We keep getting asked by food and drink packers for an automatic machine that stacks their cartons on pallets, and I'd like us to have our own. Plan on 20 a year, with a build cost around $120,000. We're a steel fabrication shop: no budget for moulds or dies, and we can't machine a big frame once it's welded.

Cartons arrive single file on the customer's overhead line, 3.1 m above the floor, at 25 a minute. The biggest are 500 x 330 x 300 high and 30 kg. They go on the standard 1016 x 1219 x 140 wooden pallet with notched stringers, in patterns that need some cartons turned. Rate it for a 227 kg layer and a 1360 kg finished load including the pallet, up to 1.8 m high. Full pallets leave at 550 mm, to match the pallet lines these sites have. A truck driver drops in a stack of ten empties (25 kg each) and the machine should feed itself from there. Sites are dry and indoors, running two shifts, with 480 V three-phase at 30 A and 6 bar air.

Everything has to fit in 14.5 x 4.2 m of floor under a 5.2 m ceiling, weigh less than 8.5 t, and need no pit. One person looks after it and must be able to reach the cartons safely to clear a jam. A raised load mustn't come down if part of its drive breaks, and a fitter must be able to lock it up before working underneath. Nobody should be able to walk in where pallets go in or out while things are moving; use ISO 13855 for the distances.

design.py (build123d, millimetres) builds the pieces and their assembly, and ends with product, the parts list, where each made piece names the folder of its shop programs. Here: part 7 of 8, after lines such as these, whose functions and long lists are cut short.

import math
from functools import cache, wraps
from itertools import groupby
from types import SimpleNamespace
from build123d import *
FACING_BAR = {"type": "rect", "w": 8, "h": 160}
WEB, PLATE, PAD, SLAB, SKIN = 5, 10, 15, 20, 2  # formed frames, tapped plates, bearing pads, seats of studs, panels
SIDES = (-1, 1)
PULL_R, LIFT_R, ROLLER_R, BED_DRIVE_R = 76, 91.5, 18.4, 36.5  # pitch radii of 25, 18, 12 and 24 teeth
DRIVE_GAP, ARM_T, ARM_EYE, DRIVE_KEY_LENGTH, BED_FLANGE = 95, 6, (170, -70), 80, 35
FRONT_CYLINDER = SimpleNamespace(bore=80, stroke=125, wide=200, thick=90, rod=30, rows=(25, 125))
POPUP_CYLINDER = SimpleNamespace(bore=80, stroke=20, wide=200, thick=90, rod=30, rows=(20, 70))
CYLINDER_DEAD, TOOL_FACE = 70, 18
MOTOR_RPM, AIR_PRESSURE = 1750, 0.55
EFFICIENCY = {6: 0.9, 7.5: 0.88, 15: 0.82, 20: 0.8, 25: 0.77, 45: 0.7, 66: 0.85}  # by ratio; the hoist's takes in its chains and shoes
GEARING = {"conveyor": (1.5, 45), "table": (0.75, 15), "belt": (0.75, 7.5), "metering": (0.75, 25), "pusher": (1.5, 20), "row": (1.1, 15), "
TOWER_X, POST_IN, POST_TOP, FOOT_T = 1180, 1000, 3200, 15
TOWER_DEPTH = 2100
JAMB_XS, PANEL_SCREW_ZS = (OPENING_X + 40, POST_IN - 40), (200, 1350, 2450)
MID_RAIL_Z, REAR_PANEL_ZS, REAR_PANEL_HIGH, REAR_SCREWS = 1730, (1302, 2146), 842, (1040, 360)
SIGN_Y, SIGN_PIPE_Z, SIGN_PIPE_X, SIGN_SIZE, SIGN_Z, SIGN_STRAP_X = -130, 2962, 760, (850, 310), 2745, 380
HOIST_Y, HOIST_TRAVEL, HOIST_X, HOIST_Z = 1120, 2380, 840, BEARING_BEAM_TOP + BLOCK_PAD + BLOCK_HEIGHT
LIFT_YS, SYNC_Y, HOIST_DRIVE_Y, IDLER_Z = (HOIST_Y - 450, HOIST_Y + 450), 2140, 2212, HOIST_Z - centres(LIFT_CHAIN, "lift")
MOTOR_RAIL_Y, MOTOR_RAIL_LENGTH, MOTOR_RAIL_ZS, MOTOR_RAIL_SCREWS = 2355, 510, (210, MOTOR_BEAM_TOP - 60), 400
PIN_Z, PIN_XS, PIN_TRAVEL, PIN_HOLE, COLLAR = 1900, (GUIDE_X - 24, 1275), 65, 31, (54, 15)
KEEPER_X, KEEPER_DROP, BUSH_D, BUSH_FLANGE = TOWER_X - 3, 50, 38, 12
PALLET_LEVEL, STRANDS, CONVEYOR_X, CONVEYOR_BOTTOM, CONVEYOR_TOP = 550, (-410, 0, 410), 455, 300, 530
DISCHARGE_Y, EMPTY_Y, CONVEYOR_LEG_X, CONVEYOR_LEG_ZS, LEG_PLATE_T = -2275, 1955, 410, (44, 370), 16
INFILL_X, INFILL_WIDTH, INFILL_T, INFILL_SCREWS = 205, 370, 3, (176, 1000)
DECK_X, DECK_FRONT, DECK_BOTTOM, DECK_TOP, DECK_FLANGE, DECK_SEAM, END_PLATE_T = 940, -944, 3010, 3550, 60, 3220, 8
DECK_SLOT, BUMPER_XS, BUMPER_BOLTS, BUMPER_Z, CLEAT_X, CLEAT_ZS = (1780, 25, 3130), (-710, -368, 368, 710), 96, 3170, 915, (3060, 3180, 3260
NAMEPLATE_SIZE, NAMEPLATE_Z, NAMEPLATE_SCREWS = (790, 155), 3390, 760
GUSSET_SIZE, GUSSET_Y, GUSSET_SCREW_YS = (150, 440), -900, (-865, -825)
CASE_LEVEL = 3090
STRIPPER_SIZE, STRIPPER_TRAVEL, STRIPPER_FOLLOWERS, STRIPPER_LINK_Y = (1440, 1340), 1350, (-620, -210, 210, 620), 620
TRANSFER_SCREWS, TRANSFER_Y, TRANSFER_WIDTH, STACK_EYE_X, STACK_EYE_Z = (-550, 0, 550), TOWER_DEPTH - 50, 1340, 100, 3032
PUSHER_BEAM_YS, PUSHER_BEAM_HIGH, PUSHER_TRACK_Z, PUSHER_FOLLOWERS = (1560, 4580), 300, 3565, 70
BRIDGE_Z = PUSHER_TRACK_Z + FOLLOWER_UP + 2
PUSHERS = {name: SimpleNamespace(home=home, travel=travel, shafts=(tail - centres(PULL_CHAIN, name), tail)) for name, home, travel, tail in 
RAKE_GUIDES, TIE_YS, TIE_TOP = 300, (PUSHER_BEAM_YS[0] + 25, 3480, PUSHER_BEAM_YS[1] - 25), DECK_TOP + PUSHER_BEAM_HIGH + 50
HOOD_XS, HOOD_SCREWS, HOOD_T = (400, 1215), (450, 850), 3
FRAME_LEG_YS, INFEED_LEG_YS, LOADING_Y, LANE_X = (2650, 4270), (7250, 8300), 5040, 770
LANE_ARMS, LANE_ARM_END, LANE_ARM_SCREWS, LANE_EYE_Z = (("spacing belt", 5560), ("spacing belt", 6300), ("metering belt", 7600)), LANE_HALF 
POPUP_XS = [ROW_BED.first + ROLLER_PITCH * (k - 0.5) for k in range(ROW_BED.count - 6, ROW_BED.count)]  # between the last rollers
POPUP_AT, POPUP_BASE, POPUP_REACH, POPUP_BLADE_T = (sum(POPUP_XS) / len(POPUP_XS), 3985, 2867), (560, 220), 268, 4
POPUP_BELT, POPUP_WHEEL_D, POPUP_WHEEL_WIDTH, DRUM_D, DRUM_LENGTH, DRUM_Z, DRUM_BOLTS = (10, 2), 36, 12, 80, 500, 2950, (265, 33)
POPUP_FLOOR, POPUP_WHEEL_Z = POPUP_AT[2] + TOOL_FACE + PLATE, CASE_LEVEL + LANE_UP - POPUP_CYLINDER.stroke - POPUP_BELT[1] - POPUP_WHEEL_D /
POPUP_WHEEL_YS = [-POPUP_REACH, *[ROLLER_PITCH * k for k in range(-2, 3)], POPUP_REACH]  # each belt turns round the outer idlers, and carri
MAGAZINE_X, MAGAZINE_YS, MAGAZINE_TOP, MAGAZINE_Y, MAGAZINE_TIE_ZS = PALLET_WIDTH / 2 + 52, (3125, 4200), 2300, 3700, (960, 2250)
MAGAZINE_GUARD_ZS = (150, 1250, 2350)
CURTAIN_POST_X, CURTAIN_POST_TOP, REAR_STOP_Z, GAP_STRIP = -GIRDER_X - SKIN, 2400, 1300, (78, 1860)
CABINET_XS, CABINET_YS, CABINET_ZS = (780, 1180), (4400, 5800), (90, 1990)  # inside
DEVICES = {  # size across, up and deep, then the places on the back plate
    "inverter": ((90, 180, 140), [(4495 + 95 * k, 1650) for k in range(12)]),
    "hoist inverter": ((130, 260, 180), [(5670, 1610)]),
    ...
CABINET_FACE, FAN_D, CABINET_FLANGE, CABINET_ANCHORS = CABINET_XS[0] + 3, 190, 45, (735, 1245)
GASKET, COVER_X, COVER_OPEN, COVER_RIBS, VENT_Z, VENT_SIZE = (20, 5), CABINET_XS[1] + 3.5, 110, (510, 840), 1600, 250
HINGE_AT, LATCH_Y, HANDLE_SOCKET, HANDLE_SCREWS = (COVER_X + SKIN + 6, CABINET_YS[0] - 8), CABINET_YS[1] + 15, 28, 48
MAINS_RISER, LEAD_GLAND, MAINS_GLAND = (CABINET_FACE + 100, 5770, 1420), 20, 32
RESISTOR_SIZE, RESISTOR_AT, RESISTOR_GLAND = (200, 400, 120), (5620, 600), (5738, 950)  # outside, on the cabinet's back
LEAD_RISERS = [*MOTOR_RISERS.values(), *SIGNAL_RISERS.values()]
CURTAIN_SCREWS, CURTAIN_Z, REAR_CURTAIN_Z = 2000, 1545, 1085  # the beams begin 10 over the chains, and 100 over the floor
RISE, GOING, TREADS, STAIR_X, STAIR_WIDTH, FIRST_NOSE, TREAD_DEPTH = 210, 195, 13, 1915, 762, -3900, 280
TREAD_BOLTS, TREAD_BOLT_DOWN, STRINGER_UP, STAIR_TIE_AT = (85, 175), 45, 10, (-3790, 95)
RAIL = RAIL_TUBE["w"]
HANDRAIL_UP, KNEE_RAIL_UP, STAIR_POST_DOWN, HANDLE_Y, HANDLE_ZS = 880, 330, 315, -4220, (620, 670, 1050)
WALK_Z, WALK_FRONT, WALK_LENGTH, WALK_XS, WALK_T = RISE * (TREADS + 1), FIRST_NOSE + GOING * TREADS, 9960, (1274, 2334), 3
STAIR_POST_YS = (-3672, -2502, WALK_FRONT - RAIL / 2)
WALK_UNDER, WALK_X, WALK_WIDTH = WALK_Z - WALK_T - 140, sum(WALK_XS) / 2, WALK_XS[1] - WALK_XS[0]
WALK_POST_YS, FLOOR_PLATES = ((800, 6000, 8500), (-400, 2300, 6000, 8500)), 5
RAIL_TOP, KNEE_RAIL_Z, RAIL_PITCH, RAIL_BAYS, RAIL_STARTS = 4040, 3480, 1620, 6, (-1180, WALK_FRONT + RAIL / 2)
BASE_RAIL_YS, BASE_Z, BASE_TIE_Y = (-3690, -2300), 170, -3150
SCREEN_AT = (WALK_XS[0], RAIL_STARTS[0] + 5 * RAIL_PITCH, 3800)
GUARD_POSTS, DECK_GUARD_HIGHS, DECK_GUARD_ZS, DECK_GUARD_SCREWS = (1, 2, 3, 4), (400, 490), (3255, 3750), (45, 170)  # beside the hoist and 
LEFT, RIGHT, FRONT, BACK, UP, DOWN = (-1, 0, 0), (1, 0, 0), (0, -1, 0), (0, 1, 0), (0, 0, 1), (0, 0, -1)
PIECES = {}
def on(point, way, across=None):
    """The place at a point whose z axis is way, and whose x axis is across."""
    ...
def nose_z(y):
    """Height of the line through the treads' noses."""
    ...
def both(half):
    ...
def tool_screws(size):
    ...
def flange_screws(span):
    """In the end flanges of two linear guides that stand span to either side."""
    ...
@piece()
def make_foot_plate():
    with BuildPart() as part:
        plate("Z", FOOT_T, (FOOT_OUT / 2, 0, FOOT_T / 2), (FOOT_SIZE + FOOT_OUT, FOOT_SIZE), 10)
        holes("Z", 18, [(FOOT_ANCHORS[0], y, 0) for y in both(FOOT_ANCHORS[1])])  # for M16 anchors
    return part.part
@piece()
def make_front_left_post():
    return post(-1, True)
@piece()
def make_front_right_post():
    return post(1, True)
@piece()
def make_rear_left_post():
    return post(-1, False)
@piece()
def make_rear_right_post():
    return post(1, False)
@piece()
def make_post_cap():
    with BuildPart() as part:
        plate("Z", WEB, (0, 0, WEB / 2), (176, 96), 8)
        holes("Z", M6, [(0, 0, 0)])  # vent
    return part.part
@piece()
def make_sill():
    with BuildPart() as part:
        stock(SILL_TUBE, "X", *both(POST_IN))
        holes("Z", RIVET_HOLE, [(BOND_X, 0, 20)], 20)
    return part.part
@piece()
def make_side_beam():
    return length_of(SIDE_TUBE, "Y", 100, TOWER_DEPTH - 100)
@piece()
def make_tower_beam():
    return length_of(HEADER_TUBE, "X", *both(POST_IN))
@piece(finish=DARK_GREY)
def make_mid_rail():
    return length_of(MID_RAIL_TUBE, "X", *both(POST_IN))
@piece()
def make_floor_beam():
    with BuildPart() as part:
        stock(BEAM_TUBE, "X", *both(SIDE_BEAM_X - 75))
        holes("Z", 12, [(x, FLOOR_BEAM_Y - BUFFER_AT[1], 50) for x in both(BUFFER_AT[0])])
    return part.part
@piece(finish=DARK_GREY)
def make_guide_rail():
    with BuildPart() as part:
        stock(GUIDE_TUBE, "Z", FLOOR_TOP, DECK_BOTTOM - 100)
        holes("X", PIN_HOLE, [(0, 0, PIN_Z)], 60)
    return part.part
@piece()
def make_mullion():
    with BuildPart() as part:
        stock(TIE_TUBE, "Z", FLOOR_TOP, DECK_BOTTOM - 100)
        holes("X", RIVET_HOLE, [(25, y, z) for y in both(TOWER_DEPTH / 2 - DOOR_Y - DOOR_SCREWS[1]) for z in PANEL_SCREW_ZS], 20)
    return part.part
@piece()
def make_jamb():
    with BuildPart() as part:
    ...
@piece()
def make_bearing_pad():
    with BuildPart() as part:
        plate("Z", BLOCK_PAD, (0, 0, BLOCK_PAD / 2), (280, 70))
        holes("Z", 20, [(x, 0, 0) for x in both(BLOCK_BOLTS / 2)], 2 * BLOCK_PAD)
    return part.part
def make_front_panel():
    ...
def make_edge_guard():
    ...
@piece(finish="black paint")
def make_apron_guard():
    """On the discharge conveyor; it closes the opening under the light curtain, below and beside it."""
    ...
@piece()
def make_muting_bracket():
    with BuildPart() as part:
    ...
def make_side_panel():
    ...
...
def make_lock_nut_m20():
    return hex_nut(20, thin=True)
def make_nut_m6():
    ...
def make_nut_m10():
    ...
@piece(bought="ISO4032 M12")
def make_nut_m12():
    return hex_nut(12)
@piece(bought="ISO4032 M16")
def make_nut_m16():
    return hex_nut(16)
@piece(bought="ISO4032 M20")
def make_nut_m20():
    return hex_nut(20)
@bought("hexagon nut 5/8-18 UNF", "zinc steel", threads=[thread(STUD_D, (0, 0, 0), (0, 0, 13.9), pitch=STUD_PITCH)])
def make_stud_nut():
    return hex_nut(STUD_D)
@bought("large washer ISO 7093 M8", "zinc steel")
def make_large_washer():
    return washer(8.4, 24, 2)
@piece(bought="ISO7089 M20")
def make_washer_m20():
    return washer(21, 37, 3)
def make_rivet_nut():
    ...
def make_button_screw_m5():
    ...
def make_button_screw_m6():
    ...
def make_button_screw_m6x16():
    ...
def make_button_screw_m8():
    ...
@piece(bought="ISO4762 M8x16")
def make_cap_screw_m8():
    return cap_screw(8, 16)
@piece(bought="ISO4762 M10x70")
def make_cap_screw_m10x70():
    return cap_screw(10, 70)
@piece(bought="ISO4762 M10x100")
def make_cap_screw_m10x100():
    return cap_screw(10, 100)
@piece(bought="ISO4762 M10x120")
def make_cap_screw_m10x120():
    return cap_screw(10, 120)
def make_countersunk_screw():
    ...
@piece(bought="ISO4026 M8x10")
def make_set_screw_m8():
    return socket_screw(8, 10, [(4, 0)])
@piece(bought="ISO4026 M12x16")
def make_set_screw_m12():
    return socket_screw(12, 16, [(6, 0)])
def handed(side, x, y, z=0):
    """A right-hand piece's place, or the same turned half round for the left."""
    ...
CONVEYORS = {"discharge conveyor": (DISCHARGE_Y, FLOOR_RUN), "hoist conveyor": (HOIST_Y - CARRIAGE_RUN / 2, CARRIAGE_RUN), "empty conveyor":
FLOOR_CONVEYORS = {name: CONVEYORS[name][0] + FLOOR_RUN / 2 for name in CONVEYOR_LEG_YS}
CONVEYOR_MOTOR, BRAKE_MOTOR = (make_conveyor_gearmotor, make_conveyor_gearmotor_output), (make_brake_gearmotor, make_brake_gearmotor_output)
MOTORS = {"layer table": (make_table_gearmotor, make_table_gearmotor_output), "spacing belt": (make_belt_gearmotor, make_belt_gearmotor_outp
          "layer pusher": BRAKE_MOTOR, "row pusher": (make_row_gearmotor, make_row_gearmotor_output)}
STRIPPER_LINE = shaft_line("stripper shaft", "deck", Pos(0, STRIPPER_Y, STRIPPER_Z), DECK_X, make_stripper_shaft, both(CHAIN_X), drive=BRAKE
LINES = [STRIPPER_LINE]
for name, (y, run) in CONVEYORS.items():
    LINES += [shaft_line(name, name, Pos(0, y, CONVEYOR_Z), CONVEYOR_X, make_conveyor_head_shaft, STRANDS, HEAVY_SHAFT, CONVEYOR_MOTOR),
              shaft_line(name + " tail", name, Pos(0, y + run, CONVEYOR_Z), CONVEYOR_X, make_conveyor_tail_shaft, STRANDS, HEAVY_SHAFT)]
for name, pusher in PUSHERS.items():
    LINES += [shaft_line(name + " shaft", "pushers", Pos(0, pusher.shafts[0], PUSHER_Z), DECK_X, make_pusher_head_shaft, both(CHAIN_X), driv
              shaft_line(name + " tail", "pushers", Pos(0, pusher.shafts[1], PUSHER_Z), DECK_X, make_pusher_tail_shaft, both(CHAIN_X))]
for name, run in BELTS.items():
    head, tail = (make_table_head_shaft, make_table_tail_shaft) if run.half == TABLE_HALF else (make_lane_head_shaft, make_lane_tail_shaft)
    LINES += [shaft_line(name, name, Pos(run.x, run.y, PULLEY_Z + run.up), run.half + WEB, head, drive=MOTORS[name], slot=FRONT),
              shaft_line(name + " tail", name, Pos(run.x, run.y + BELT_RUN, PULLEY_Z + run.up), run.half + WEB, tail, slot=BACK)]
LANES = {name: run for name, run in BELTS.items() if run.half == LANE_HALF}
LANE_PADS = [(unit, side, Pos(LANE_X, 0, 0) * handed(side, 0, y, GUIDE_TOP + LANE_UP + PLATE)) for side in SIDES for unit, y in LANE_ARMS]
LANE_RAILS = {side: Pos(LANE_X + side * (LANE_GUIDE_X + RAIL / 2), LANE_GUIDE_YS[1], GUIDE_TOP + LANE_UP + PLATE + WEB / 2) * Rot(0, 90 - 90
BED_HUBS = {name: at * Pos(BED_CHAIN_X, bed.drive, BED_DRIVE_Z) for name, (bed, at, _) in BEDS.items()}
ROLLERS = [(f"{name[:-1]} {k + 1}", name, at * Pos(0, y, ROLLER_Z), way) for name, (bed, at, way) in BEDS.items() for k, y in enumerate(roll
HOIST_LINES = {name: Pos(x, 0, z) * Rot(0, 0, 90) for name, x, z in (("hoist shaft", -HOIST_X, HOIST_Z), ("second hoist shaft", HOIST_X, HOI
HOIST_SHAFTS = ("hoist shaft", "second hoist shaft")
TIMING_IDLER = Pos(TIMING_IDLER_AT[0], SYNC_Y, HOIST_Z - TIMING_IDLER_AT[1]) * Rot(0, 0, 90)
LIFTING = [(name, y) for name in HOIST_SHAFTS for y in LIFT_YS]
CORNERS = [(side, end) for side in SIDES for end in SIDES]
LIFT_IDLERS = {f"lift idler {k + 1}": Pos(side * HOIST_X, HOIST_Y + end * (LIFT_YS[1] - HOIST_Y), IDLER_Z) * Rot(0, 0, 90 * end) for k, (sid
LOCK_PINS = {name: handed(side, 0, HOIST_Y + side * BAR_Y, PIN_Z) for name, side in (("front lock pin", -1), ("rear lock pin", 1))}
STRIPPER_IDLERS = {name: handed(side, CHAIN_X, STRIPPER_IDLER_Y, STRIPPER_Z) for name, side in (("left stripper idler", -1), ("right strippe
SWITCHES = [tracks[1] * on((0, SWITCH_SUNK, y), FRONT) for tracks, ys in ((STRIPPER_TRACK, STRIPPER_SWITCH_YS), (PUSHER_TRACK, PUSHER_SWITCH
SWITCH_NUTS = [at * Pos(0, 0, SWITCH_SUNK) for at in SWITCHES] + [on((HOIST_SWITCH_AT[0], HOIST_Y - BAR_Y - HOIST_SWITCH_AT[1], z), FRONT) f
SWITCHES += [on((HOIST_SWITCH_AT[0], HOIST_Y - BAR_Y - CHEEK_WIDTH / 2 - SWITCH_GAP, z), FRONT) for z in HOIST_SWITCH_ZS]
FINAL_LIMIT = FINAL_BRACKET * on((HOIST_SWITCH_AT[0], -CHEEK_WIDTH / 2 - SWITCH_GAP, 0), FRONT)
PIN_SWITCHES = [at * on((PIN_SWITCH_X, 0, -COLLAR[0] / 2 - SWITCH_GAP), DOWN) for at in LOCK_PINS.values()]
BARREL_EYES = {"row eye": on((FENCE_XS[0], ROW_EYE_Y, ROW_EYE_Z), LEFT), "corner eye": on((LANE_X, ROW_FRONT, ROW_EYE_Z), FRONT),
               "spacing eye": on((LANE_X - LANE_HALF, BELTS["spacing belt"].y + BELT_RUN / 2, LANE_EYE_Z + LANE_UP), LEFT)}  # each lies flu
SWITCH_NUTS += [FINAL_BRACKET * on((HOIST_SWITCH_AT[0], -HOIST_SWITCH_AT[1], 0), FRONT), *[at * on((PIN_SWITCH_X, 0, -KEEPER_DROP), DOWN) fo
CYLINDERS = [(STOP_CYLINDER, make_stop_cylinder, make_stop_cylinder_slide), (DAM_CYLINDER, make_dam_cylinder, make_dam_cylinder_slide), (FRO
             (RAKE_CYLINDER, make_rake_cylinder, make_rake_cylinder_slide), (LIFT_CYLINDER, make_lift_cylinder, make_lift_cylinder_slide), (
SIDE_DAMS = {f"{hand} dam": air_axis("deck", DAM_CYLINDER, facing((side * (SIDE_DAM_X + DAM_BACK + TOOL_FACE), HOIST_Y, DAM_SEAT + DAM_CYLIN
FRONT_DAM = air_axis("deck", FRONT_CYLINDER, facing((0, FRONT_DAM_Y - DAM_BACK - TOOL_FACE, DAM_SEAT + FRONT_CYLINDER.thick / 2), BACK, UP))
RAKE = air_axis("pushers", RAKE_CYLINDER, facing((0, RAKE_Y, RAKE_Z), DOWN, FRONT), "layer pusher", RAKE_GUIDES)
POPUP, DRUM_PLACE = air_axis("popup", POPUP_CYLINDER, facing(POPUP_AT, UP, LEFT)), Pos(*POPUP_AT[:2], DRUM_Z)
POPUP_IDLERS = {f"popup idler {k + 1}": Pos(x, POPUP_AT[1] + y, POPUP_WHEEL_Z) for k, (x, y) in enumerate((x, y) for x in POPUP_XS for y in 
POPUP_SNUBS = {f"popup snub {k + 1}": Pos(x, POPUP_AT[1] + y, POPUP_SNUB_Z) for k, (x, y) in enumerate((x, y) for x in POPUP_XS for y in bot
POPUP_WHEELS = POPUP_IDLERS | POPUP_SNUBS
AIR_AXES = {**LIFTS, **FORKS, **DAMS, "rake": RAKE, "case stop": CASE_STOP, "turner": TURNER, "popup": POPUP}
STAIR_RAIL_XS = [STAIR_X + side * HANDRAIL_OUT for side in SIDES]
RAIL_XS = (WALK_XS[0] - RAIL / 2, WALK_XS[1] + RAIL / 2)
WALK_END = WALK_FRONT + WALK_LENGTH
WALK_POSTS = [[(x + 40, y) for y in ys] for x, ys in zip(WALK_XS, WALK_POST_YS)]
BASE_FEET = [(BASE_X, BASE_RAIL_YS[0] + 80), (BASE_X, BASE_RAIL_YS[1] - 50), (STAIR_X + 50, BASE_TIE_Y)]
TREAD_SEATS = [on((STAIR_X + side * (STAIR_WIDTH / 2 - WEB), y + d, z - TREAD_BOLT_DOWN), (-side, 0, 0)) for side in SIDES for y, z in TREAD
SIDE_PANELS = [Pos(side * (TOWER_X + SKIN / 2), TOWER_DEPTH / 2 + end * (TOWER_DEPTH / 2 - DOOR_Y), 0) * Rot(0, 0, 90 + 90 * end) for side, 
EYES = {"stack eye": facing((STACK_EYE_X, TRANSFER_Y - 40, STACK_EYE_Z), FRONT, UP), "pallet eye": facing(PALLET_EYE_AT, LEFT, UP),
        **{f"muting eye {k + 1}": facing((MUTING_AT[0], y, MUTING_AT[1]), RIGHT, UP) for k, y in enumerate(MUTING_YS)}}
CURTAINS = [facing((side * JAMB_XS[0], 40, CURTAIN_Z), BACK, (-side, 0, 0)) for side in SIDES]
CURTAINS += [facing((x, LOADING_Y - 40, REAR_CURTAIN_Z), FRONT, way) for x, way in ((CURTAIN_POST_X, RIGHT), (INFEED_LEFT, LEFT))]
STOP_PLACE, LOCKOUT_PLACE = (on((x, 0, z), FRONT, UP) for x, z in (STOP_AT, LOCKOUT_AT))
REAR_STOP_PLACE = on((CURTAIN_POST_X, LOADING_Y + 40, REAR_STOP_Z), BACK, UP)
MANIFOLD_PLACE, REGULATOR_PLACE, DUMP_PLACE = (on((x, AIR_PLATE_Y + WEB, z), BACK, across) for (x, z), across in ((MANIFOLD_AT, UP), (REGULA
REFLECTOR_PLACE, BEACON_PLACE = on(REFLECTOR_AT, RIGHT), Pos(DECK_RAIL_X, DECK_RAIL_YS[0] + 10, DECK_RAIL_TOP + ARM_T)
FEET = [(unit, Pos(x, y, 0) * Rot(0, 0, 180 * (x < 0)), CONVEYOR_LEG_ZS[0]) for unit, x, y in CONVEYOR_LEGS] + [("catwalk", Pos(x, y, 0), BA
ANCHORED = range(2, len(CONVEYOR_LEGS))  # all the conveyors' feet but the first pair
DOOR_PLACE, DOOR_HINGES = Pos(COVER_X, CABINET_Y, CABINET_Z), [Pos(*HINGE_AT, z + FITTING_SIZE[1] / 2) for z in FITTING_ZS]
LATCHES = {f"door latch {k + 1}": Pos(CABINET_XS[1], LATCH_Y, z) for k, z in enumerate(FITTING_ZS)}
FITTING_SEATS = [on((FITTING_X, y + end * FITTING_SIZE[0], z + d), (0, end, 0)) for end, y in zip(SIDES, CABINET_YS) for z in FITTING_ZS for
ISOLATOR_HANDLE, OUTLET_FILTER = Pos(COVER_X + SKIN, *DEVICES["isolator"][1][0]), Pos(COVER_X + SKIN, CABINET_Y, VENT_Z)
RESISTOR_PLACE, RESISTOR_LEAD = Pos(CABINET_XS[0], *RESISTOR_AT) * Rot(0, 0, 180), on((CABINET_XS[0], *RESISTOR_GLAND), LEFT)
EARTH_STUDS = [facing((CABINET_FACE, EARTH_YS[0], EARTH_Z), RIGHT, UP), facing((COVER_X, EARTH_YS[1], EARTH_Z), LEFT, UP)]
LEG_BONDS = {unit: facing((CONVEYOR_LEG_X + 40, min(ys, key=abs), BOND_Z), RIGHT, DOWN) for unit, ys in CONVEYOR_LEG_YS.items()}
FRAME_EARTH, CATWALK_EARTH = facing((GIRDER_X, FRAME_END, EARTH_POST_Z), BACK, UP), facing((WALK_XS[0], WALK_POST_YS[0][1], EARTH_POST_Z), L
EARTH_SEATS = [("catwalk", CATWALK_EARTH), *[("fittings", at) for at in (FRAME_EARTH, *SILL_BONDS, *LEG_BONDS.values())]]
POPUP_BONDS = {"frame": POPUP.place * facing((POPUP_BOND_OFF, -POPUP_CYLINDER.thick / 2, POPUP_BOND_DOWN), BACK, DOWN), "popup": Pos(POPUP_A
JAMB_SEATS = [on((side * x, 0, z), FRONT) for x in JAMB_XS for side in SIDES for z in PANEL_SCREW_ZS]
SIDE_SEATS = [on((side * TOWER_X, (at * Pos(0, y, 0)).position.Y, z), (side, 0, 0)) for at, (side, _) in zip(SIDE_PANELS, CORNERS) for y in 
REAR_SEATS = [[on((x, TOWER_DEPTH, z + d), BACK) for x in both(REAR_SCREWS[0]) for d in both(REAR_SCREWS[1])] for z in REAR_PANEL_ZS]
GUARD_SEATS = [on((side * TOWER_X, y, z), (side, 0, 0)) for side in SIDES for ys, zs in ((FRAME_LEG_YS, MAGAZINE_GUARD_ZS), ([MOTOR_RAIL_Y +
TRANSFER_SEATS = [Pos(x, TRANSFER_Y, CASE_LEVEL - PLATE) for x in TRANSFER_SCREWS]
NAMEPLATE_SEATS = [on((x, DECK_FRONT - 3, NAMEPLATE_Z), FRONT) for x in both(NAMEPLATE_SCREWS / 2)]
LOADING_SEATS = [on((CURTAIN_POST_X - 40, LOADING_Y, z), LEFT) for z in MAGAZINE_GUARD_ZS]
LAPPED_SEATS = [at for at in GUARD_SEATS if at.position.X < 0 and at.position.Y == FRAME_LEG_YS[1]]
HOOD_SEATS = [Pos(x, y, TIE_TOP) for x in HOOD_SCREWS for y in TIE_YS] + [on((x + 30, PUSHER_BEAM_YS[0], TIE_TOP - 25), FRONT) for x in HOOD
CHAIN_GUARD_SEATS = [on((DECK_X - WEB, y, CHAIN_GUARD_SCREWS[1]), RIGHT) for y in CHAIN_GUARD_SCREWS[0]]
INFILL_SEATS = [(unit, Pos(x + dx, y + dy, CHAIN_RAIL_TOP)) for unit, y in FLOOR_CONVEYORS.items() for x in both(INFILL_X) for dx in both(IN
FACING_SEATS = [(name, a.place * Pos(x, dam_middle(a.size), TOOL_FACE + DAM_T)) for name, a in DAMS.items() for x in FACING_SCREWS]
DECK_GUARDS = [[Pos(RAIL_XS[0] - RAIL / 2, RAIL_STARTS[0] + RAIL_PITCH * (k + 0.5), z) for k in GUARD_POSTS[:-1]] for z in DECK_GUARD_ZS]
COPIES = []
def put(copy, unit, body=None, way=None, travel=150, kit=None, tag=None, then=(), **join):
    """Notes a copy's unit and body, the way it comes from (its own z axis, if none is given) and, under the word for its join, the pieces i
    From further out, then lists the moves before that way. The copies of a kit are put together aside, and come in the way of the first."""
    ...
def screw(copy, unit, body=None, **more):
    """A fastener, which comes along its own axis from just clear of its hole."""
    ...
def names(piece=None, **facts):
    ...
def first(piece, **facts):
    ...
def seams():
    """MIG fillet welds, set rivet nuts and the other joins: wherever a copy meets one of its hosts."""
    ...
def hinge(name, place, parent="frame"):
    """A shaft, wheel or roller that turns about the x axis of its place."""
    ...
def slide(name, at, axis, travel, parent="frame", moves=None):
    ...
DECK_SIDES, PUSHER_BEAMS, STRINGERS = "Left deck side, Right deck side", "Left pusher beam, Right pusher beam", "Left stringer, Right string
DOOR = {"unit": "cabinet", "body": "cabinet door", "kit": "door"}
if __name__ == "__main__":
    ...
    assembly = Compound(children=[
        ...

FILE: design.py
        *[put(RAKE.place * Pos(x, 0, TOOL_FACE + ARM_T) * make_button_screw_m8(), "pushers", "rake", travel=200) for x in flange_screws(RAKE_GUIDES)],  # Button screw m8
        *[put(a.place * Pos(0, dam_middle(a.size), TOOL_FACE + 8) * Rot(90, 0, 0) * make_side_dam_facing(), a.unit, name, Plane(a.place).z_dir, 100) for name, a in SIDE_DAMS.items()],  # Side dam facing
        put(FRONT_DAM.place * Pos(0, dam_middle(FRONT_CYLINDER), TOOL_FACE + 8) * Rot(90, 0, 0) * make_front_dam_facing(), "deck", "front dam", BACK, 100),  # Front dam facing-1
        *[screw(at * Pos(0, 0, FACING_BAR["w"]) * make_countersunk_screw(), "deck", name) for name, at in FACING_SEATS],  # Countersunk screw
        # Pop-up belts
        put(Pos(*POPUP_AT[:2], POPUP_FLOOR) * make_popup_base(), "popup", "popup", travel=300, kit="popup cassette"),  # Popup base-1
        *[put(Pos(x, POPUP_AT[1], 0) * make_popup_blade(), "popup", "popup", weld="Popup base", kit="popup cassette") for x in POPUP_XS],  # Popup blade
        put(DRUM_PLACE * make_drum_motor(), "popup", "popup", LEFT, 600, kit="popup cassette", tag="popup belts"),  # Drum motor-1
        put(DRUM_PLACE * make_drum_motor_output(), "popup", "popup belts", LEFT, 600, kit="popup cassette"),  # Drum motor output-1
        *[screw(DRUM_PLACE * Pos(x, y, DRUM_FOOT) * make_bolt_m8x20(), "popup", "popup", kit="popup cassette") for x in both(DRUM_BOLTS[0]) for y in both(DRUM_BOLTS[1])],  # Bolt m8x20
        *[put(at * make_popup_idler_ring(), "popup", "popup", RIGHT, 60, kit="popup cassette") for at in POPUP_WHEELS.values()],  # Popup idler ring
        *[put(at * make_popup_idler(), "popup", name, RIGHT, 60, kit="popup cassette") for name, at in POPUP_WHEELS.items()],  # Popup idler
        *[screw(at * on((POPUP_WHEEL_WIDTH / 2, 0, 0), RIGHT) * make_button_screw_m6x16(), "popup", "popup", kit="popup cassette") for at in POPUP_WHEELS.values()],  # Button screw m6x16
        *[put(at * make_earth_lug(), "popup", body, kit=kit) for (body, at), kit in zip(POPUP_BONDS.items(), (None, "popup cassette"))],  # Earth lug
        *[put(at * Pos(0, 0, 1) * make_button_screw_m6(), "popup", body, kit=kit) for (body, at), kit in zip(POPUP_BONDS.items(), (None, "popup cassette"))],  # Button screw m6
        *[screw(POPUP.place * Pos(x, 0, TOOL_FACE + PLATE) * make_bolt_m8x20(), "popup", "popup") for x in tool_screws(POPUP_CYLINDER)],  # Bolt m8x20
        *[put(Pos(x, POPUP_AT[1], 0) * make_popup_belt(), "popup", "popup") for x in POPUP_XS],  # Popup belt
        # Deck plates, infill and feet
        put(Pos(0, TRANSFER_Y, CASE_LEVEL) * make_transfer_plate(), "deck", travel=600),  # Transfer plate-1
        *[screw(at * Pos(0, 0, PLATE) * make_countersunk_screw(), "deck") for at in TRANSFER_SEATS],  # Countersunk screw
        put(Pos(0, DECK_FRONT, 0) * make_deck_end_plate(), "deck", way=FRONT, kit="deck end"),  # Deck end plate-1
        *[put(Pos(x, DECK_FRONT, BUMPER_Z) * make_stripper_bumper(), "deck", way=BACK, kit="deck end") for x in BUMPER_XS],  # Stripper bumper
        *[screw(on((x + d, DECK_FRONT - END_PLATE_T, BUMPER_Z), FRONT) * make_bolt_m16x25(), "deck", kit="deck end") for x in BUMPER_XS for d in both(BUMPER_BOLTS / 2)],  # Bolt m16x25
        put(Pos(0, DECK_FRONT, 0) * make_deck_fascia(), "deck", way=FRONT),  # Deck fascia-1
        *[screw(on((x, DECK_FRONT - (END_PLATE_T if z < DECK_SEAM else 3), z), FRONT) * make_button_screw_m8(), "deck") for x in both(CLEAT_X) for z in CLEAT_ZS],  # Button screw m8
        put(Pos(-DECK_X, GUSSET_Y, DECK_TOP) * make_corner_gusset(), "deck"),  # Corner gusset-1
        *[screw(Pos(35 - DECK_X, y, DECK_TOP + WEB) * make_button_screw_m8(), "deck") for y in GUSSET_SCREW_YS],  # Button screw m8
        *[put(at * make_rivet_nut(), "deck", travel=20, crimp="Deck fascia") for at in NAMEPLATE_SEATS],  # Rivet nut
        put(Pos(0, DECK_FRONT - 3, NAMEPLATE_Z) * make_nameplate(), "deck", way=FRONT),  # Nameplate-1
        *[screw(at * Pos(0, 0, SKIN) * make_button_screw_m6(), "deck") for at in NAMEPLATE_SEATS],  # Button screw m6
        put(Pos(0, 0, 0) * make_stripper_chain_guard(), "deck", travel=200, then=[(-100, 0, 0), (0, 0, 400)], kit="chain guard"),  # Stripper chain guard-1
        *[put(at * make_rivet_nut(), "deck", travel=20, crimp="Stripper chain guard", kit="chain guard") for at in CHAIN_GUARD_SEATS],  # Rivet nut
        *[screw(at * Pos(0, 0, WEB) * make_button_screw_m6x16(), "deck") for at in CHAIN_GUARD_SEATS],  # Button screw m6x16
        *[put(Pos(x, y, 0) * make_infill_plate(), unit) for unit, y in FLOOR_CONVEYORS.items() for x in both(INFILL_X)],  # Infill plate
        *[screw(at * Pos(0, 0, INFILL_T) * make_button_screw_m6(), unit) for unit, at in INFILL_SEATS],  # Button screw m6
        # Cabinet
        *[put(Pos(0, y, 0) * make_cabinet_foot(), "cabinet") for y in SKID_YS],  # Cabinet foot

        *[put(Pos(0, y, 48) * make_cabinet_skid(), "cabinet", weld="Cabinet foot") for y in SKID_YS],  # Cabinet skid
        put(Pos(CABINET_XS[0], CABINET_Y, CABINET_ZS[0]) * make_cabinet_floor(), "cabinet", weld="Cabinet skid"),  # Cabinet floor-1
        put(Pos(CABINET_XS[0], CABINET_Y, CABINET_Z) * make_cabinet_back(), "cabinet", weld="Cabinet floor"),  # Cabinet back-1
        *[put(Pos(CABINET_XS[0], y, CABINET_Z) * Rot(turn, 0, 0) * make_cabinet_end(), "cabinet", way=RIGHT, travel=450, weld="Cabinet floor, Cabinet back") for y, turn in zip(CABINET_YS, (0, 180))],  # Cabinet end
        put(Pos(CABINET_XS[0], CABINET_Y, CABINET_ZS[1]) * make_cabinet_roof(), "cabinet", weld="Cabinet back, Cabinet end"),  # Cabinet roof-1
        *[put(Pos(CABINET_XS[1], CABINET_Y, CABINET_Z + z) * make_cabinet_lintel(), "cabinet", way=RIGHT, weld="Cabinet end, Cabinet floor, Cabinet roof") for z in both((CABINET_HIGH - CABINET_FLANGE) / 2)],  # Cabinet lintel
        *[screw(at * make_lead_gland(), "cabinet") for at in (*(Pos(x, y, CABINET_ZS[1] + SKIN) for x, y, _ in LEAD_RISERS), RESISTOR_LEAD)],  # Lead gland
        *[screw(at * make_lead_gland_nut(), "cabinet", then=[(0, 0, -100)]) for at in (*(on((x, y, CABINET_ZS[1]), DOWN) for x, y, _ in LEAD_RISERS), RESISTOR_LEAD * on((0, 0, -3), DOWN))],  # Lead gland nut
        screw(Pos(*MAINS_RISER[:2], CABINET_ZS[1] + SKIN) * make_mains_gland(), "cabinet"),  # Mains gland-1
        screw(on((*MAINS_RISER[:2], CABINET_ZS[1]), DOWN) * make_mains_gland_nut(), "cabinet", then=[(0, -100, -100)]),  # Mains gland nut-1
        *[put(Pos(CABINET_FACE, y, z) * make_filter_fan(), "cabinet", way=RIGHT, travel=450) for y, z in DEVICES["filter fan"][1]],  # Filter fan
        *[put(Pos(CABINET_FACE, y, z) * make_inverter(), "cabinet", way=RIGHT, travel=450) for y, z in DEVICES["inverter"][1]],  # Inverter
        *[put(Pos(CABINET_FACE, y, z) * make_hoist_inverter(), "cabinet", way=RIGHT, travel=450) for y, z in DEVICES["hoist inverter"][1]],  # Hoist inverter
        *[put(Pos(CABINET_FACE, y, z) * make_controller(), "cabinet", way=RIGHT, travel=450) for y, z in DEVICES["controller"][1]],  # Controller
        *[put(Pos(CABINET_FACE, y, z) * make_control_breaker(), "cabinet", way=RIGHT, travel=450) for y, z in DEVICES["control breaker"][1]],  # Control breaker
        *[put(Pos(CABINET_FACE, y, z) * make_drive_breaker(), "cabinet", way=RIGHT, travel=450) for y, z in DEVICES["drive breaker"][1]],  # Drive breaker
        *[put(Pos(CABINET_FACE, y, z) * make_power_supply(), "cabinet", way=RIGHT, travel=450) for y, z in DEVICES["power supply"][1]],  # Power supply
        *[put(Pos(CABINET_FACE, y, z) * make_safety_relay(), "cabinet", way=RIGHT, travel=450) for y, z in DEVICES["safety relay"][1]],  # Safety relay
        *[put(Pos(CABINET_FACE, y, z) * make_contactor(), "cabinet", way=RIGHT, travel=450) for y, z in DEVICES["contactor"][1]],  # Contactor
        *[put(Pos(CABINET_FACE, y, z) * make_isolator(), "cabinet", way=RIGHT, travel=450) for y, z in DEVICES["isolator"][1]],  # Isolator
        *[put(Pos(CABINET_FACE, y, z) * make_terminal_row(), "cabinet", way=RIGHT, travel=450) for y, z in DEVICES["terminal row"][1]],  # Terminal row
        *[screw(on((x + 4, y, z), RIGHT) * make_button_screw_m5(), "cabinet") for x, y, z in DEVICE_SCREWS],  # Button screw m5
        put(RESISTOR_PLACE * make_braking_resistor(), "cabinet", way=LEFT),  # Braking resistor-1
        *[screw(RESISTOR_PLACE * on((4, 0, z), RIGHT) * make_button_screw_m5(), "cabinet") for z in both(RESISTOR_SIZE[1] / 2 + 11)],  # Button screw m5
        *[screw(EARTH_STUDS[0] * on((0, 0, -3), DOWN) * make_button_screw_m6(), "cabinet")],  # Button screw m6
        *[screw(EARTH_STUDS[0] * make_earth_lug(), "cabinet")],  # Earth lug
        *[put(EARTH_STUDS[0] * Pos(0, 0, 1) * make_nut_m6(), "cabinet", travel=20)],  # Nut m6
        put(DOOR_PLACE * make_cabinet_cover(), **DOOR, way=RIGHT),  # Cabinet cover-1
        *[put(DOOR_PLACE * Pos(-RAIL / 2, y, 0) * make_cover_stile(), **DOOR, way=LEFT, weld="Cabinet cover") for y in both(COVER_RIBS[0])],  # Cover stile
        *[put(DOOR_PLACE * Pos(-RAIL / 2, 0, z) * make_cover_rib(), **DOOR, way=LEFT, weld="Cabinet cover, Cover stile") for z in both(COVER_RIBS[1])],  # Cover rib
        *[put(at * make_hinge_post(), "cabinet", way=FRONT, kit="door") for at in DOOR_HINGES],  # Hinge post
        *[put(at * make_hinge_leaf(), **DOOR, way=FRONT, weld="Cabinet cover") for at in DOOR_HINGES],  # Hinge leaf
        put(DOOR_PLACE * make_door_gasket(), **DOOR, way=LEFT, glue="Cabinet cover"),  # Door gasket-1
        put(ISOLATOR_HANDLE * make_isolator_handle(), **DOOR, way=RIGHT),  # Isolator handle-1
        put(OUTLET_FILTER * make_outlet_filter(), **DOOR, way=RIGHT),  # Outlet filter-1
        *[screw(at * on((-SKIN, 0, z), LEFT) * make_button_screw_m5(), **DOOR) for at, half in ((ISOLATOR_HANDLE, HANDLE_SCREWS / 2), (OUTLET_FILTER, VENT_SIZE / 2 - 12)) for z in both(half)],  # Button screw m5
        *[screw(EARTH_STUDS[1] * on((0, 0, -SKIN), DOWN) * make_button_screw_m6(), **DOOR)],  # Button screw m6
        *[screw(EARTH_STUDS[1] * make_earth_lug(), **DOOR)],  # Earth lug
        *[put(EARTH_STUDS[1] * Pos(0, 0, 1) * make_nut_m6(), **DOOR, travel=20)],  # Nut m6
        *[put(at * make_latch_body(), "cabinet", way=BACK) for at in LATCHES.values()],  # Latch body
        *[put(at * make_latch_cam(), "cabinet", name, BACK) for name, at in LATCHES.items()],  # Latch cam
        *[screw(at * make_button_screw_m5(), "cabinet") for at in FITTING_SEATS],  # Button screw m5
        # Sensors, air and panels
        *[put(at * make_proximity_switch(), "fittings", travel=40 + k) for k, at in enumerate(SWITCHES)],  # Proximity switch
        *[put(at * make_safety_switch(), "fittings", travel=40 + k) for k, at in enumerate((FINAL_LIMIT, *PIN_SWITCHES))],  # Safety switch
        *[put(at * make_barrel_eye(), "fittings", travel=40 + k) for k, at in enumerate(BARREL_EYES.values())],  # Barrel eye
        *[put(at * make_switch_nut(), "fittings", travel=56 + k) for k, at in enumerate(SWITCH_NUTS)],  # Switch nut
        put(EYE_PLACE * make_reflex_eye(), "fittings", travel=60),  # Reflex eye-1
        *[put(at * make_photo_eye(), "fittings", travel=60, then=[(0, 0, -600)] if name == "stack eye" else ()) for name, at in EYES.items()],  # Photo eye
        *[put(at * make_light_curtain(), "fittings") for at in CURTAINS],  # Light curtain
        put(REFLECTOR_PLACE * make_reflector(), "fittings"),  # Reflector-1
        *[put(at * make_stop_station(), "fittings") for at in (STOP_PLACE, REAR_STOP_PLACE)],  # Stop station
        *[put(at * make_stop_button(), "fittings") for at in (STOP_PLACE, REAR_STOP_PLACE)],  # Stop button
        put(LOCKOUT_PLACE * make_lockout_valve(), "fittings"),  # Lockout valve-1
        put(MANIFOLD_PLACE * make_valve_manifold(), "fittings"),  # Valve manifold-1
        put(REGULATOR_PLACE * make_air_regulator(), "fittings"),  # Air regulator-1
        put(DUMP_PLACE * make_dump_valve(), "fittings"),  # Dump valve-1
        *[screw(at * Pos(x, 0, 4) * make_button_screw_m5(), "fittings", then=[(0, 0, -600)] if name == "stack eye" else ()) for name, at in EYES.items() for x in both(12)],  # Button screw m5
        *[screw(at * Pos(x, 0, 4) * make_button_screw_m5(), "fittings", then=[Plane(at).z_dir * 100]) for at in CURTAINS for x in both(CURTAIN_SCREWS / 2)],  # Button screw m5
        *[screw(at * Pos(x, 0, 4) * make_button_screw_m5(), "fittings") for places, xs in (([EYE_PLACE], both(12)), ([REFLECTOR_PLACE], [0]), ([STOP_PLACE, REAR_STOP_PLACE, LOCKOUT_PLACE, MANIFOLD_PLACE, REGULATOR_PLACE, DUMP_PLACE], both(50))) for at in places for x in xs],  # Button screw m5
        *[put(at * make_lane_guide(), "fittings", way=UP, kit=("left", "right")[side > 0] + " lane guide") for side, at in LANE_RAILS.items()],  # Lane guide
        *[put(at * LANE_FLARE * make_lane_guide_flare(), "fittings", way=BACK, weld="Lane guide", kit=("left", "right")[side > 0] + " lane guide") for side, at in LANE_RAILS.items()],  # Lane guide flare
        *[put(at * make_lane_guide_arm(), "fittings", way=(side, 0, 0), weld="Lane guide", kit=("left", "right")[side > 0] + " lane guide") for _, side, at in LANE_PADS],  # Lane guide arm
        *[screw(at * Pos(x, 0, WEB) * make_bolt_m8x20(), "fittings") for _, _, at in LANE_PADS for x in LANE_ARM_SCREWS],  # Bolt m8x20
        put(Pos(0, 0, 0) * make_pusher_hood(), "fittings"),  # Pusher hood-1
        put(Pos(0, PUSHER_BEAM_YS[0], 0) * make_hood_end(), "fittings", travel=400),  # Hood end-1
        *[screw(at * Pos(0, 0, HOOD_T) * make_button_screw_m6(), "fittings") for at in HOOD_SEATS],  # Button screw m6
        put(BEACON_PLACE * make_beacon_pole(), "fittings"),  # Beacon pole-1
        put(BEACON_PLACE * make_green_lamp(), "fittings"),  # Green lamp-1
        put(BEACON_PLACE * make_amber_lamp(), "fittings"),  # Amber lamp-1
        put(BEACON_PLACE * make_red_lamp(), "fittings"),  # Red lamp-1
        put(BEACON_PLACE * make_sounder(), "fittings"),  # Sounder-1
        *[put(Pos(0, MAGAZINE_YS[0] - 40, z) * make_magazine_front_tie(), "fittings", way=FRONT) for z in MAGAZINE_TIE_ZS],  # Magazine front tie
        *[screw(on((x, MAGAZINE_YS[0] - 40 - ARM_T, z), FRONT) * make_button_screw_m8(), "fittings") for x in both(MAGAZINE_X) for z in MAGAZINE_TIE_ZS],  # Button screw m8
        *[put(handed(side, 0, -SKIN / 2) * make_front_panel(), "fittings", way=FRONT, travel=100) for side in SIDES],  # Front panel
        *[put(Pos(x, -1.5 * SKIN, 0) * make_edge_guard(), "fittings", way=FRONT, travel=100) for x in both(JAMB_XS[0])],  # Edge guard
        *[put(at * make_side_panel(), "fittings", way=(side, 0, 0)) for at, (side, end) in zip(SIDE_PANELS, CORNERS) if side != end],  # Side panel
        put(SIDE_PANELS[0] * make_front_pin_panel(), "fittings", way=LEFT),  # Front pin panel-1
        put(SIDE_PANELS[-1] * make_rear_pin_panel(), "fittings", way=RIGHT),  # Rear pin panel-1
        *[put(Pos(0, TOWER_DEPTH, z) * make_rear_panel(), "frame", way=BACK, travel=100, tag="later") for z in REAR_PANEL_ZS[1:]],  # Rear panel
        *[screw(at * Pos(0, 0, SKIN) * make_button_screw_m6(), "frame") for at in REAR_SEATS[1]],  # Button screw m6
        *[put(Pos(0, TOWER_DEPTH, z) * make_rear_panel(), "fittings", way=BACK, travel=100) for z in REAR_PANEL_ZS[:1]],  # Rear panel
        *[screw(at * Pos(0, 0, SKIN) * make_button_screw_m6(), "fittings") for at in REAR_SEATS[0]],  # Button screw m6
        *[put(handed(side, TOWER_X, MOTOR_RAIL_Y) * make_drive_guard(), "fittings", way=(side, 0, 0)) for side in SIDES],  # Drive guard
        *[put(handed(side, TOWER_X, sum(FRAME_LEG_YS) / 2, MAGAZINE_GUARD_ZS[1]) * make_magazine_guard(), "fittings", way=(side, 0, 0)) for side in SIDES],  # Magazine guard
        put(Pos(CURTAIN_POST_X - 40, 0, 0) * make_loading_guard(), "fittings", way=LEFT),  # Loading guard-1
        put(Pos(0, SIGN_Y - ARM_T / 2, SIGN_Z) * make_warning_sign(), "fittings", way=FRONT),  # Warning sign-1
        *[screw(at * Pos(0, 0, SKIN * (2 if abs(at.position.X) == JAMB_XS[0] else 1)) * make_button_screw_m6(), "fittings") for at in JAMB_SEATS],  # Button screw m6
        *[screw(at * Pos(0, 0, SKIN * (2 if at in LAPPED_SEATS else 1)) * make_button_screw_m6(), "fittings") for at in SIDE_SEATS + GUARD_SEATS + LOADING_SEATS],  # Button screw m6
        *[screw(on((x, SIGN_Y - ARM_T / 2 - SKIN, SIGN_Z + z), FRONT) * make_button_screw_m6(), "fittings") for x in both(SIGN_STRAP_X) for z in both(120)],  # Button screw m6
        # Catwalk
        *[put(Pos(x, y, 0) * make_base_plate(), "catwalk") for row in WALK_POSTS for x, y in row],  # Base plate
        *[put(Pos(x, y, 0) * make_catwalk_post(), "catwalk", weld="Base plate") for x, y in WALK_POSTS[0]],  # Catwalk post
        *[put(Pos(x, y, 0) * make_catwalk_outer_post(), "catwalk", weld="Base plate") for x, y in WALK_POSTS[1]],  # Catwalk outer post
        *[put(Pos(WALK_X + x, y, WALK_UNDER + 70) * make_catwalk_side(), "catwalk", weld="Catwalk post, Catwalk outer post, Catwalk side") for x in both(WALK_WIDTH / 2 - 25) for y in (WALK_FRONT + 50, WALK_FRONT + WALK_LENGTH / 2)],  # Catwalk side
        *[put(Pos(WALK_X, y, WALK_UNDER + 70) * make_catwalk_end(), "catwalk", weld="Catwalk side") for y in (WALK_FRONT + 25, WALK_END - 25)],  # Catwalk end
        *[put(Pos(WALK_X, WALK_FRONT + WALK_LENGTH * k / (3 * FLOOR_PLATES), WALK_Z - WALK_T - 25) * make_catwalk_rib(), "catwalk", weld="Catwalk side") for k in range(1, 3 * FLOOR_PLATES)],  # Catwalk rib
        *[put(Pos(WALK_X, WALK_FRONT + WALK_LENGTH * (k + 0.5) / FLOOR_PLATES, WALK_Z) * make_catwalk_floor(), "catwalk", weld="Catwalk side, Catwalk rib") for k in range(FLOOR_PLATES)],  # Catwalk floor
        *[put(Pos(RAIL_XS[1], RAIL_STARTS[1] + RAIL_PITCH * k, 0) * make_rail_post(), "catwalk", weld="Catwalk side, Catwalk end") for k in range(RAIL_BAYS + 1)],  # Rail post
        *[put(Pos(x, y, 0) * make_rail_post(), "catwalk", weld="Catwalk end") for x, y in ((RAIL_XS[0], RAIL_STARTS[1]), *((WALK_X + d, WALK_END + RAIL / 2) for d in both(WALK_WIDTH / 2 - RAIL / 2)))],  # Rail post
        *[put(Pos(RAIL_XS[0], RAIL_STARTS[0] + RAIL_PITCH * k, 0) * make_yellow_rail_post(), "catwalk", weld="Catwalk side") for k in range(RAIL_BAYS + 1)],  # Yellow rail post
        *[put(Pos(RAIL_XS[1], RAIL_STARTS[1] + RAIL_PITCH * k, KNEE_RAIL_Z) * make_knee_rail(), "catwalk", way=RIGHT, weld="Rail post") for k in range(RAIL_BAYS)],  # Knee rail
        *[put(Pos(RAIL_XS[0], RAIL_STARTS[0] + RAIL_PITCH * k, KNEE_RAIL_Z) * make_yellow_knee_rail(), "catwalk", way=LEFT, weld="Yellow rail post") for k in range(RAIL_BAYS)],  # Yellow knee rail
        *[put(Pos(RAIL_XS[1], RAIL_STARTS[1] + y, RAIL_TOP - RAIL / 2) * make_top_rail(), "catwalk", weld="Rail post, Top rail") for y in (-RAIL / 2, RAIL_PITCH * RAIL_BAYS / 2)],  # Top rail
        *[put(Pos(RAIL_XS[0], RAIL_STARTS[0] + y, RAIL_TOP - RAIL / 2) * make_yellow_top_rail(), "catwalk", weld="Yellow rail post, Yellow top rail") for y in (-RAIL / 2, RAIL_PITCH * RAIL_BAYS / 2)],  # Yellow top rail
        put(Pos(WALK_X, WALK_END + RAIL / 2, KNEE_RAIL_Z) * make_end_knee_rail(), "catwalk", way=BACK, weld="Rail post"),  # End knee rail-1
        put(Pos(WALK_X, WALK_END + RAIL / 2, RAIL_TOP - RAIL / 2) * make_end_top_rail(), "catwalk", weld="Rail post"),  # End top rail-1
        *[put(Pos(x, start + y, WALK_Z + 55) * make_toe_board(), "catwalk", way=way, weld="Rail post, Yellow rail post, Toe board") for x, start, way in zip((WALK_XS[0] + 2.5, WALK_XS[1] - 2.5), RAIL_STARTS, (RIGHT, LEFT)) for y in (-RAIL / 2, RAIL_PITCH * RAIL_BAYS / 2)],  # Toe board
        *[put(Pos(RAIL_XS[0] - RAIL / 2, RAIL_STARTS[0] + RAIL_PITCH * k, 0) * make_guard_strip(), "catwalk", way=LEFT, weld="Yellow rail post") for k in GUARD_POSTS],  # Guard strip
        put(Pos(SCREEN_AT) * make_screen_plate(), "catwalk", way=RIGHT, weld="Yellow rail post"),  # Screen plate-1
        # Stairs
        put(stringer_place(-1) * make_left_stringer(), "catwalk", way=FRONT, weld="Catwalk end"),  # Left stringer-1
        put(stringer_place(1) * make_right_stringer(), "catwalk", way=FRONT, weld="Catwalk end"),  # Right stringer-1
        *[put(Pos(STAIR_X, STAIR_TIE_AT[0] + GOING * k, STAIR_TIE_AT[1] + RISE * k) * make_stair_tie(), "catwalk", way=-ABOVE_STAIRS, travel=60, weld=STRINGERS) for k in range(0, TREADS - 1, 2)],  # Stair tie
        *[put(Pos(x, y, nose_z(y) - RISE) * make_stair_post(), "catwalk", weld=STRINGERS) for x in STAIR_RAIL_XS for y in STAIR_POST_YS[:2]],  # Stair post
        *[put(Pos(x, STAIR_POST_YS[2], 0) * make_stair_top_post(), "catwalk", way=FRONT, weld=STRINGERS) for x in STAIR_RAIL_XS],  # Stair top post
        put(Pos(0, RAIL_STARTS[1], KNEE_RAIL_Z) * make_landing_knee_rail(), "catwalk", way=BACK, travel=100, weld="Rail post, Stair top post"),  # Landing knee rail-1
        put(Pos(0, RAIL_STARTS[1], RAIL_TOP - RAIL / 2) * make_landing_top_rail(), "catwalk", weld="Rail post, Stair top post"),  # Landing top rail-1
        *[put(Pos(x, 0, 0) * knee_rail_place(0) * make_lower_knee_rail(), "catwalk", way=(side, 0, 0), weld="Stair post") for side, x in zip(SIDES, STAIR_RAIL_XS)],  # Lower knee rail
        *[put(Pos(x, 0, 0) * knee_rail_place(1) * make_upper_knee_rail(), "catwalk", way=(side, 0, 0), weld="Stair post, Stair top post") for side, x in zip(SIDES, STAIR_RAIL_XS)],  # Upper knee rail
        *[put(Pos(x, 0, 0) * HANDRAIL_AT * make_handrail(), "catwalk", way=UP, weld="Stair post, Stair top post") for x in STAIR_RAIL_XS],  # Handrail
        *[put(Pos(x, 0, 0) * HANDLE_AT * make_handle_top(), "catwalk", way=FRONT, weld="Handrail") for x in STAIR_RAIL_XS],  # Handle top
        *[put(Pos(x, 0, HANDLE_ZS[1]) * make_handle_bottom(), "catwalk", way=FRONT, weld="Stair post") for x in STAIR_RAIL_XS],  # Handle bottom
        *[put(Pos(x, HANDLE_Y, 0) * make_handle_front(), "catwalk", way=FRONT, weld="Handle top, Handle bottom") for x in STAIR_RAIL_XS],  # Handle front
        put(Pos(BASE_X, 0, BASE_Z) * make_base_rail(), "catwalk", way=RIGHT, weld="Stair post"),  # Base rail-1
        put(Pos(0, BASE_TIE_Y, BASE_Z) * make_base_tie(), "catwalk", way=LEFT, weld="Base rail"),  # Base tie-1
        *[put(Pos(x, y, BASE_Z - 25) * make_leg_plate(), "catwalk", way=DOWN, weld="Base rail, Base tie") for x, y in BASE_FEET],  # Leg plate
        *[put(at * make_levelling_foot(), unit, way=DOWN, travel=160, kit=f"foot {k + 1}") for k, (unit, at, _) in enumerate(FEET) if k not in ANCHORED],  # Levelling foot
        *[put(at * make_anchor_foot(), unit, way=DOWN, travel=160, kit=f"foot {k + 1}") for k, (unit, at, _) in enumerate(FEET) if k in ANCHORED],  # Anchor foot
        *[put(at * on((0, 0, z - LEG_PLATE_T), DOWN) * make_lock_nut_m16(), unit, way=UP, kit=f"foot {k + 1}") for k, (unit, at, z) in enumerate(FEET)],  # Lock nut m16
        put(on((BASE_X, BASE_RAIL_YS[0], BASE_Z), FRONT, RIGHT) * make_tube_plug(), "catwalk"),  # Tube plug-1
        *[put(Pos(STAIR_X, y, z) * make_tread(), "catwalk", way=FRONT, travel=400) for y, z in TREAD_SPOTS],  # Tread
        *[screw(at * make_bolt_m10x25(), "catwalk") for at in TREAD_SEATS],  # Bolt m10x25
        *[put(at * on((0, 0, -2 * WEB), DOWN) * make_nut_m10(), "catwalk", travel=45) for at in TREAD_SEATS if at.position.Y < STAIR_POST_YS[2] - RAIL],  # Nut m10
        *[put(at * on((0, 0, -2 * WEB), DOWN) * make_nut_m10(), "catwalk", travel=18, then=[(0, -60, 0)]) for at in TREAD_SEATS if at.position.Y > STAIR_POST_YS[2] - RAIL],  # Nut m10
        *[put(at * make_deck_guard(), "catwalk", way=RIGHT) for at in DECK_GUARDS[0]],  # Deck guard
        *[put(at * make_upper_deck_guard(), "catwalk", way=RIGHT) for at in DECK_GUARDS[1]],  # Upper deck guard
        *[screw(at * on((SKIN, y, z), RIGHT) * make_button_screw_m6(), "catwalk") for row in DECK_GUARDS for at in row for y in both(RAIL_PITCH / 2 - DECK_GUARD_SCREWS[0]) for z in both(DECK_GUARD_SCREWS[1])],  # Button screw m6
        *[put(CATWALK_EARTH * make_rivet_nut(), "catwalk", travel=20, crimp="Catwalk post")],  # Rivet nut
        *[put(at * make_rivet_nut(), unit, travel=20, crimp="Conveyor leg") for unit, at in LEG_BONDS.items()],  # Rivet nut
        *[put(at * make_earth_lug(), unit, travel=15 + k) for k, (unit, at) in enumerate(EARTH_SEATS)],  # Earth lug
        *[put(at * Pos(0, 0, 1) * make_button_screw_m6(), unit, travel=22 + k) for k, (unit, at) in enumerate(EARTH_SEATS)],  # Button screw m6
        put(Pos(SCREEN_AT) * Pos(WEB, 0, 0) * make_touch_screen(), "catwalk", way=RIGHT),  # Touch screen-1
        *[screw(Pos(SCREEN_AT) * on((WEB + 4, y, 0), RIGHT) * make_button_screw_m5(), "catwalk") for y in both(165)],  # Button screw m5
        put(Pos(-INFILL_X, -2140, INFILL_TOP) * make_carton(), "load"),  # Carton-1
        *[put(Pos(INFILL_X + 20, y, INFILL_TOP) * make_film_roll(), "load") for y in (-1700, -1190)],  # Film roll
    ])

    ON_CARRIAGE = {s.name: "carriage" for s in LINES if s.unit == "hoist conveyor"}
    PER_MM = {"pull": -math.degrees(1 / PULL_R), "lift": -math.degrees(1 / LIFT_R)}

    def chained(follower, driver, wheels, chain, **more):
        return {"follows": follower, "drive": driver, "between": [first(wheels[0], body=follower), first(wheels[1], body=driver)], "belt": chain, **more}

    def geared(line, joint, gearing, speed, radius=None, brake=False):
        """What the motor and its gearing give at the shaft or, with a sprocket's radius, at its chain. The inverter sets the speed, and gives half as much again for a minute."""
        case, (kilowatts, ratio) = next(c for c in COPIES if c.tag == line), GEARING[gearing]
        rated = int(9549 * kilowatts / MOTOR_RPM * ratio * EFFICIENCY[ratio] * (1000 / radius if radius else 1))
        return {"joint": joint, "by": [case.name, first(case.piece + " output", body=line)], "rated": rated, "peak": int(1.5 * rated), "speed": speed, "brake": brake}

    product = {
        "name": "High-level case palletizer",
        "yearly": 20,

        "pieces": PIECES,
        "bodies": {body: names(body=body) for body in dict.fromkeys(c.body for c in COPIES)},
        # The frame and the catwalk travel in sections and are joined on site; here each is one weldment
        "joins": [
            *seams(),
            ["Timing bracket-1", "Tower beam-4", "weld"],
            ["Tube plug-1", "Base rail-1", "press"],
            ["Carton-1", "Infill plate-1", "rests"],
            *[[roll, "Infill plate-2", "rests"] for roll in names("Film roll")],
        ],
        "joints": [
            slide("hoist", (0, HOIST_Y, PALLET_LEVEL), UP, HOIST_TRAVEL, moves="carriage"),
            slide("stripper", (0, HOIST_Y, CASE_LEVEL), FRONT, STRIPPER_TRAVEL),
            *[slide(name, (0, p.home, BRIDGE_Z), FRONT, p.travel) for name, p in PUSHERS.items()],
            *[slide(name, a.place.position, Plane(a.place).z_dir, a.size.stroke, a.parent) for name, a in AIR_AXES.items()],
            *[hinge(s.name, s.place, ON_CARRIAGE.get(s.name, "frame")) for s in LINES],
            *[hinge(name, at) for name, at in (BED_HUBS | HOIST_LINES | LIFT_IDLERS | STRIPPER_IDLERS | {"timing idler": TIMING_IDLER}).items()],
            *[hinge(name, at, "popup") for name, at in ({"popup belts": DRUM_PLACE} | POPUP_WHEELS).items()],
            *[hinge(name, at) for name, _, at, _ in ROLLERS],
            *[slide(name, (at * Pos(KEEPER_X, 0, 0)).position, -Plane(at).x_dir, PIN_TRAVEL) | {"holds_by": [bush, first("Lock pin", body=name)]} for (name, at), bush in zip(LOCK_PINS.items(), names("Friction bush"))],
            *[hinge(name, at) | {"holds_by": [case, first("Latch cam", body=name)]} for (name, at), case in zip(LATCHES.items(), names("Latch body"))],
            hinge("cabinet door", DOOR_HINGES[0]) | {"axis": DOWN, "range": [0, COVER_OPEN], "after": dict.fromkeys(LATCHES, 90), "holds_by": "hand"},
        ],
        "stops": [
            {"joint": "hoist", "at": 0, "between": ["Carriage bar-1", first("Hoist buffer", tag="bottom")]},
            {"joint": "hoist", "at": HOIST_TRAVEL, "between": ["Carriage cheek-1", first("Hoist buffer", tag="top")]},
            {"joint": "stripper", "at": 0, "between": [names("Cam follower", body="stripper")[-2], "Track stop-1"]},
            {"joint": "stripper", "at": STRIPPER_TRAVEL, "between": ["Stripper plate-1", "Stripper bumper-2"]},
            *[{"joint": name, "at": at, "between": [names("Cam follower", body=name)[k], names("Track stop", unit="pushers")[4 * n + k]]} for n, (name, p) in enumerate(PUSHERS.items()) for at, k in ((p.travel, 0), (0, 2))],
            *[{"joint": name, "at": at, "between": [first("Clamp collar", body=name), stop]} for name, bush, rail in zip(LOCK_PINS, names("Friction bush"), ("Guide rail-1", "Guide rail-4")) for at, stop in ((0, bush), (PIN_TRAVEL, rail))],
            {"joint": "cabinet door", "at": COVER_OPEN, "between": ["Hinge leaf-1", "Hinge post-1"]},
        ],
        "couples": [
            {"follows": "hoist shaft", "drive": "hoist", "ratio": PER_MM["lift"], "between": [first("Lift sprocket", body="hoist shaft"), "Anchor link-1"], "belt": "Lift chain-1"},
            {"follows": "second hoist shaft", "drive": "hoist shaft", "between": [first("Lift sprocket", body=body, tag=SYNC_Y) for body in HOIST_SHAFTS[::-1]], "belt": "Timing chain-1"},
            {"follows": "timing idler", "drive": "second hoist shaft", "between": [first("Lift idler", body="timing idler"), first("Lift sprocket", body="second hoist shaft", tag=SYNC_Y)], "belt": "Timing chain-1"},
            chained("hoist motor", "hoist shaft", ("Drive sprocket",) * 2, "Hoist drive chain-1"),
            *[{"follows": idler, "drive": shaft, "between": [first("Lift idler", body=idler), first("Lift sprocket", body=shaft, tag=y)], "belt": chain} for idler, (shaft, y), chain in zip(LIFT_IDLERS, LIFTING, names("Lift chain"))],
            *[chained(name + " shaft", name, ("Sprocket", "Attachment link"), name.capitalize() + " chain-1", ratio=PER_MM["pull"]) for name in ("stripper", *PUSHERS)],
            *[{"follows": idler, "drive": "stripper shaft", "between": [first("Stripper idler", body=idler), wheel], "belt": chain} for idler, wheel, chain in zip(STRIPPER_IDLERS, names("Sprocket", body="stripper shaft"), names("Stripper chain"))],
            *[chained(name + " tail", name + " shaft", ("Sprocket", "Sprocket"), name.capitalize() + " chain-1") for name in PUSHERS],
            *[chained(name + " tail", name, ("Conveyor sprocket",) * 2, first("Conveyor chain" if name in FLOOR_CONVEYORS else "Carriage chain", unit=name)) for name in CONVEYORS],
            chained("layer table tail", "layer table", ("Table lagging",) * 2, "Table belt-1"),
            *[chained(name + " tail", name, ("Lane lagging",) * 2, first("Lane belt", unit=name)) for name in LANES],
            *[chained(name, "popup belts", ("Popup idler", "Drum motor output"), f"Popup belt-{k // len(POPUP_WHEEL_YS) + 1}") for k, name in enumerate(POPUP_IDLERS)],
            *[chained(name, "popup belts", ("Popup idler", "Drum motor output"), f"Popup belt-{k // 2 + 1}", crossed=True) for k, name in enumerate(POPUP_SNUBS)],
            *[chained(name, unit, ("Case roller", "Bed sprocket"), "Row roller chain-1" if unit == "row rollers" else "Turn roller chain-1") for name, unit, _, _ in ROLLERS],
        ],
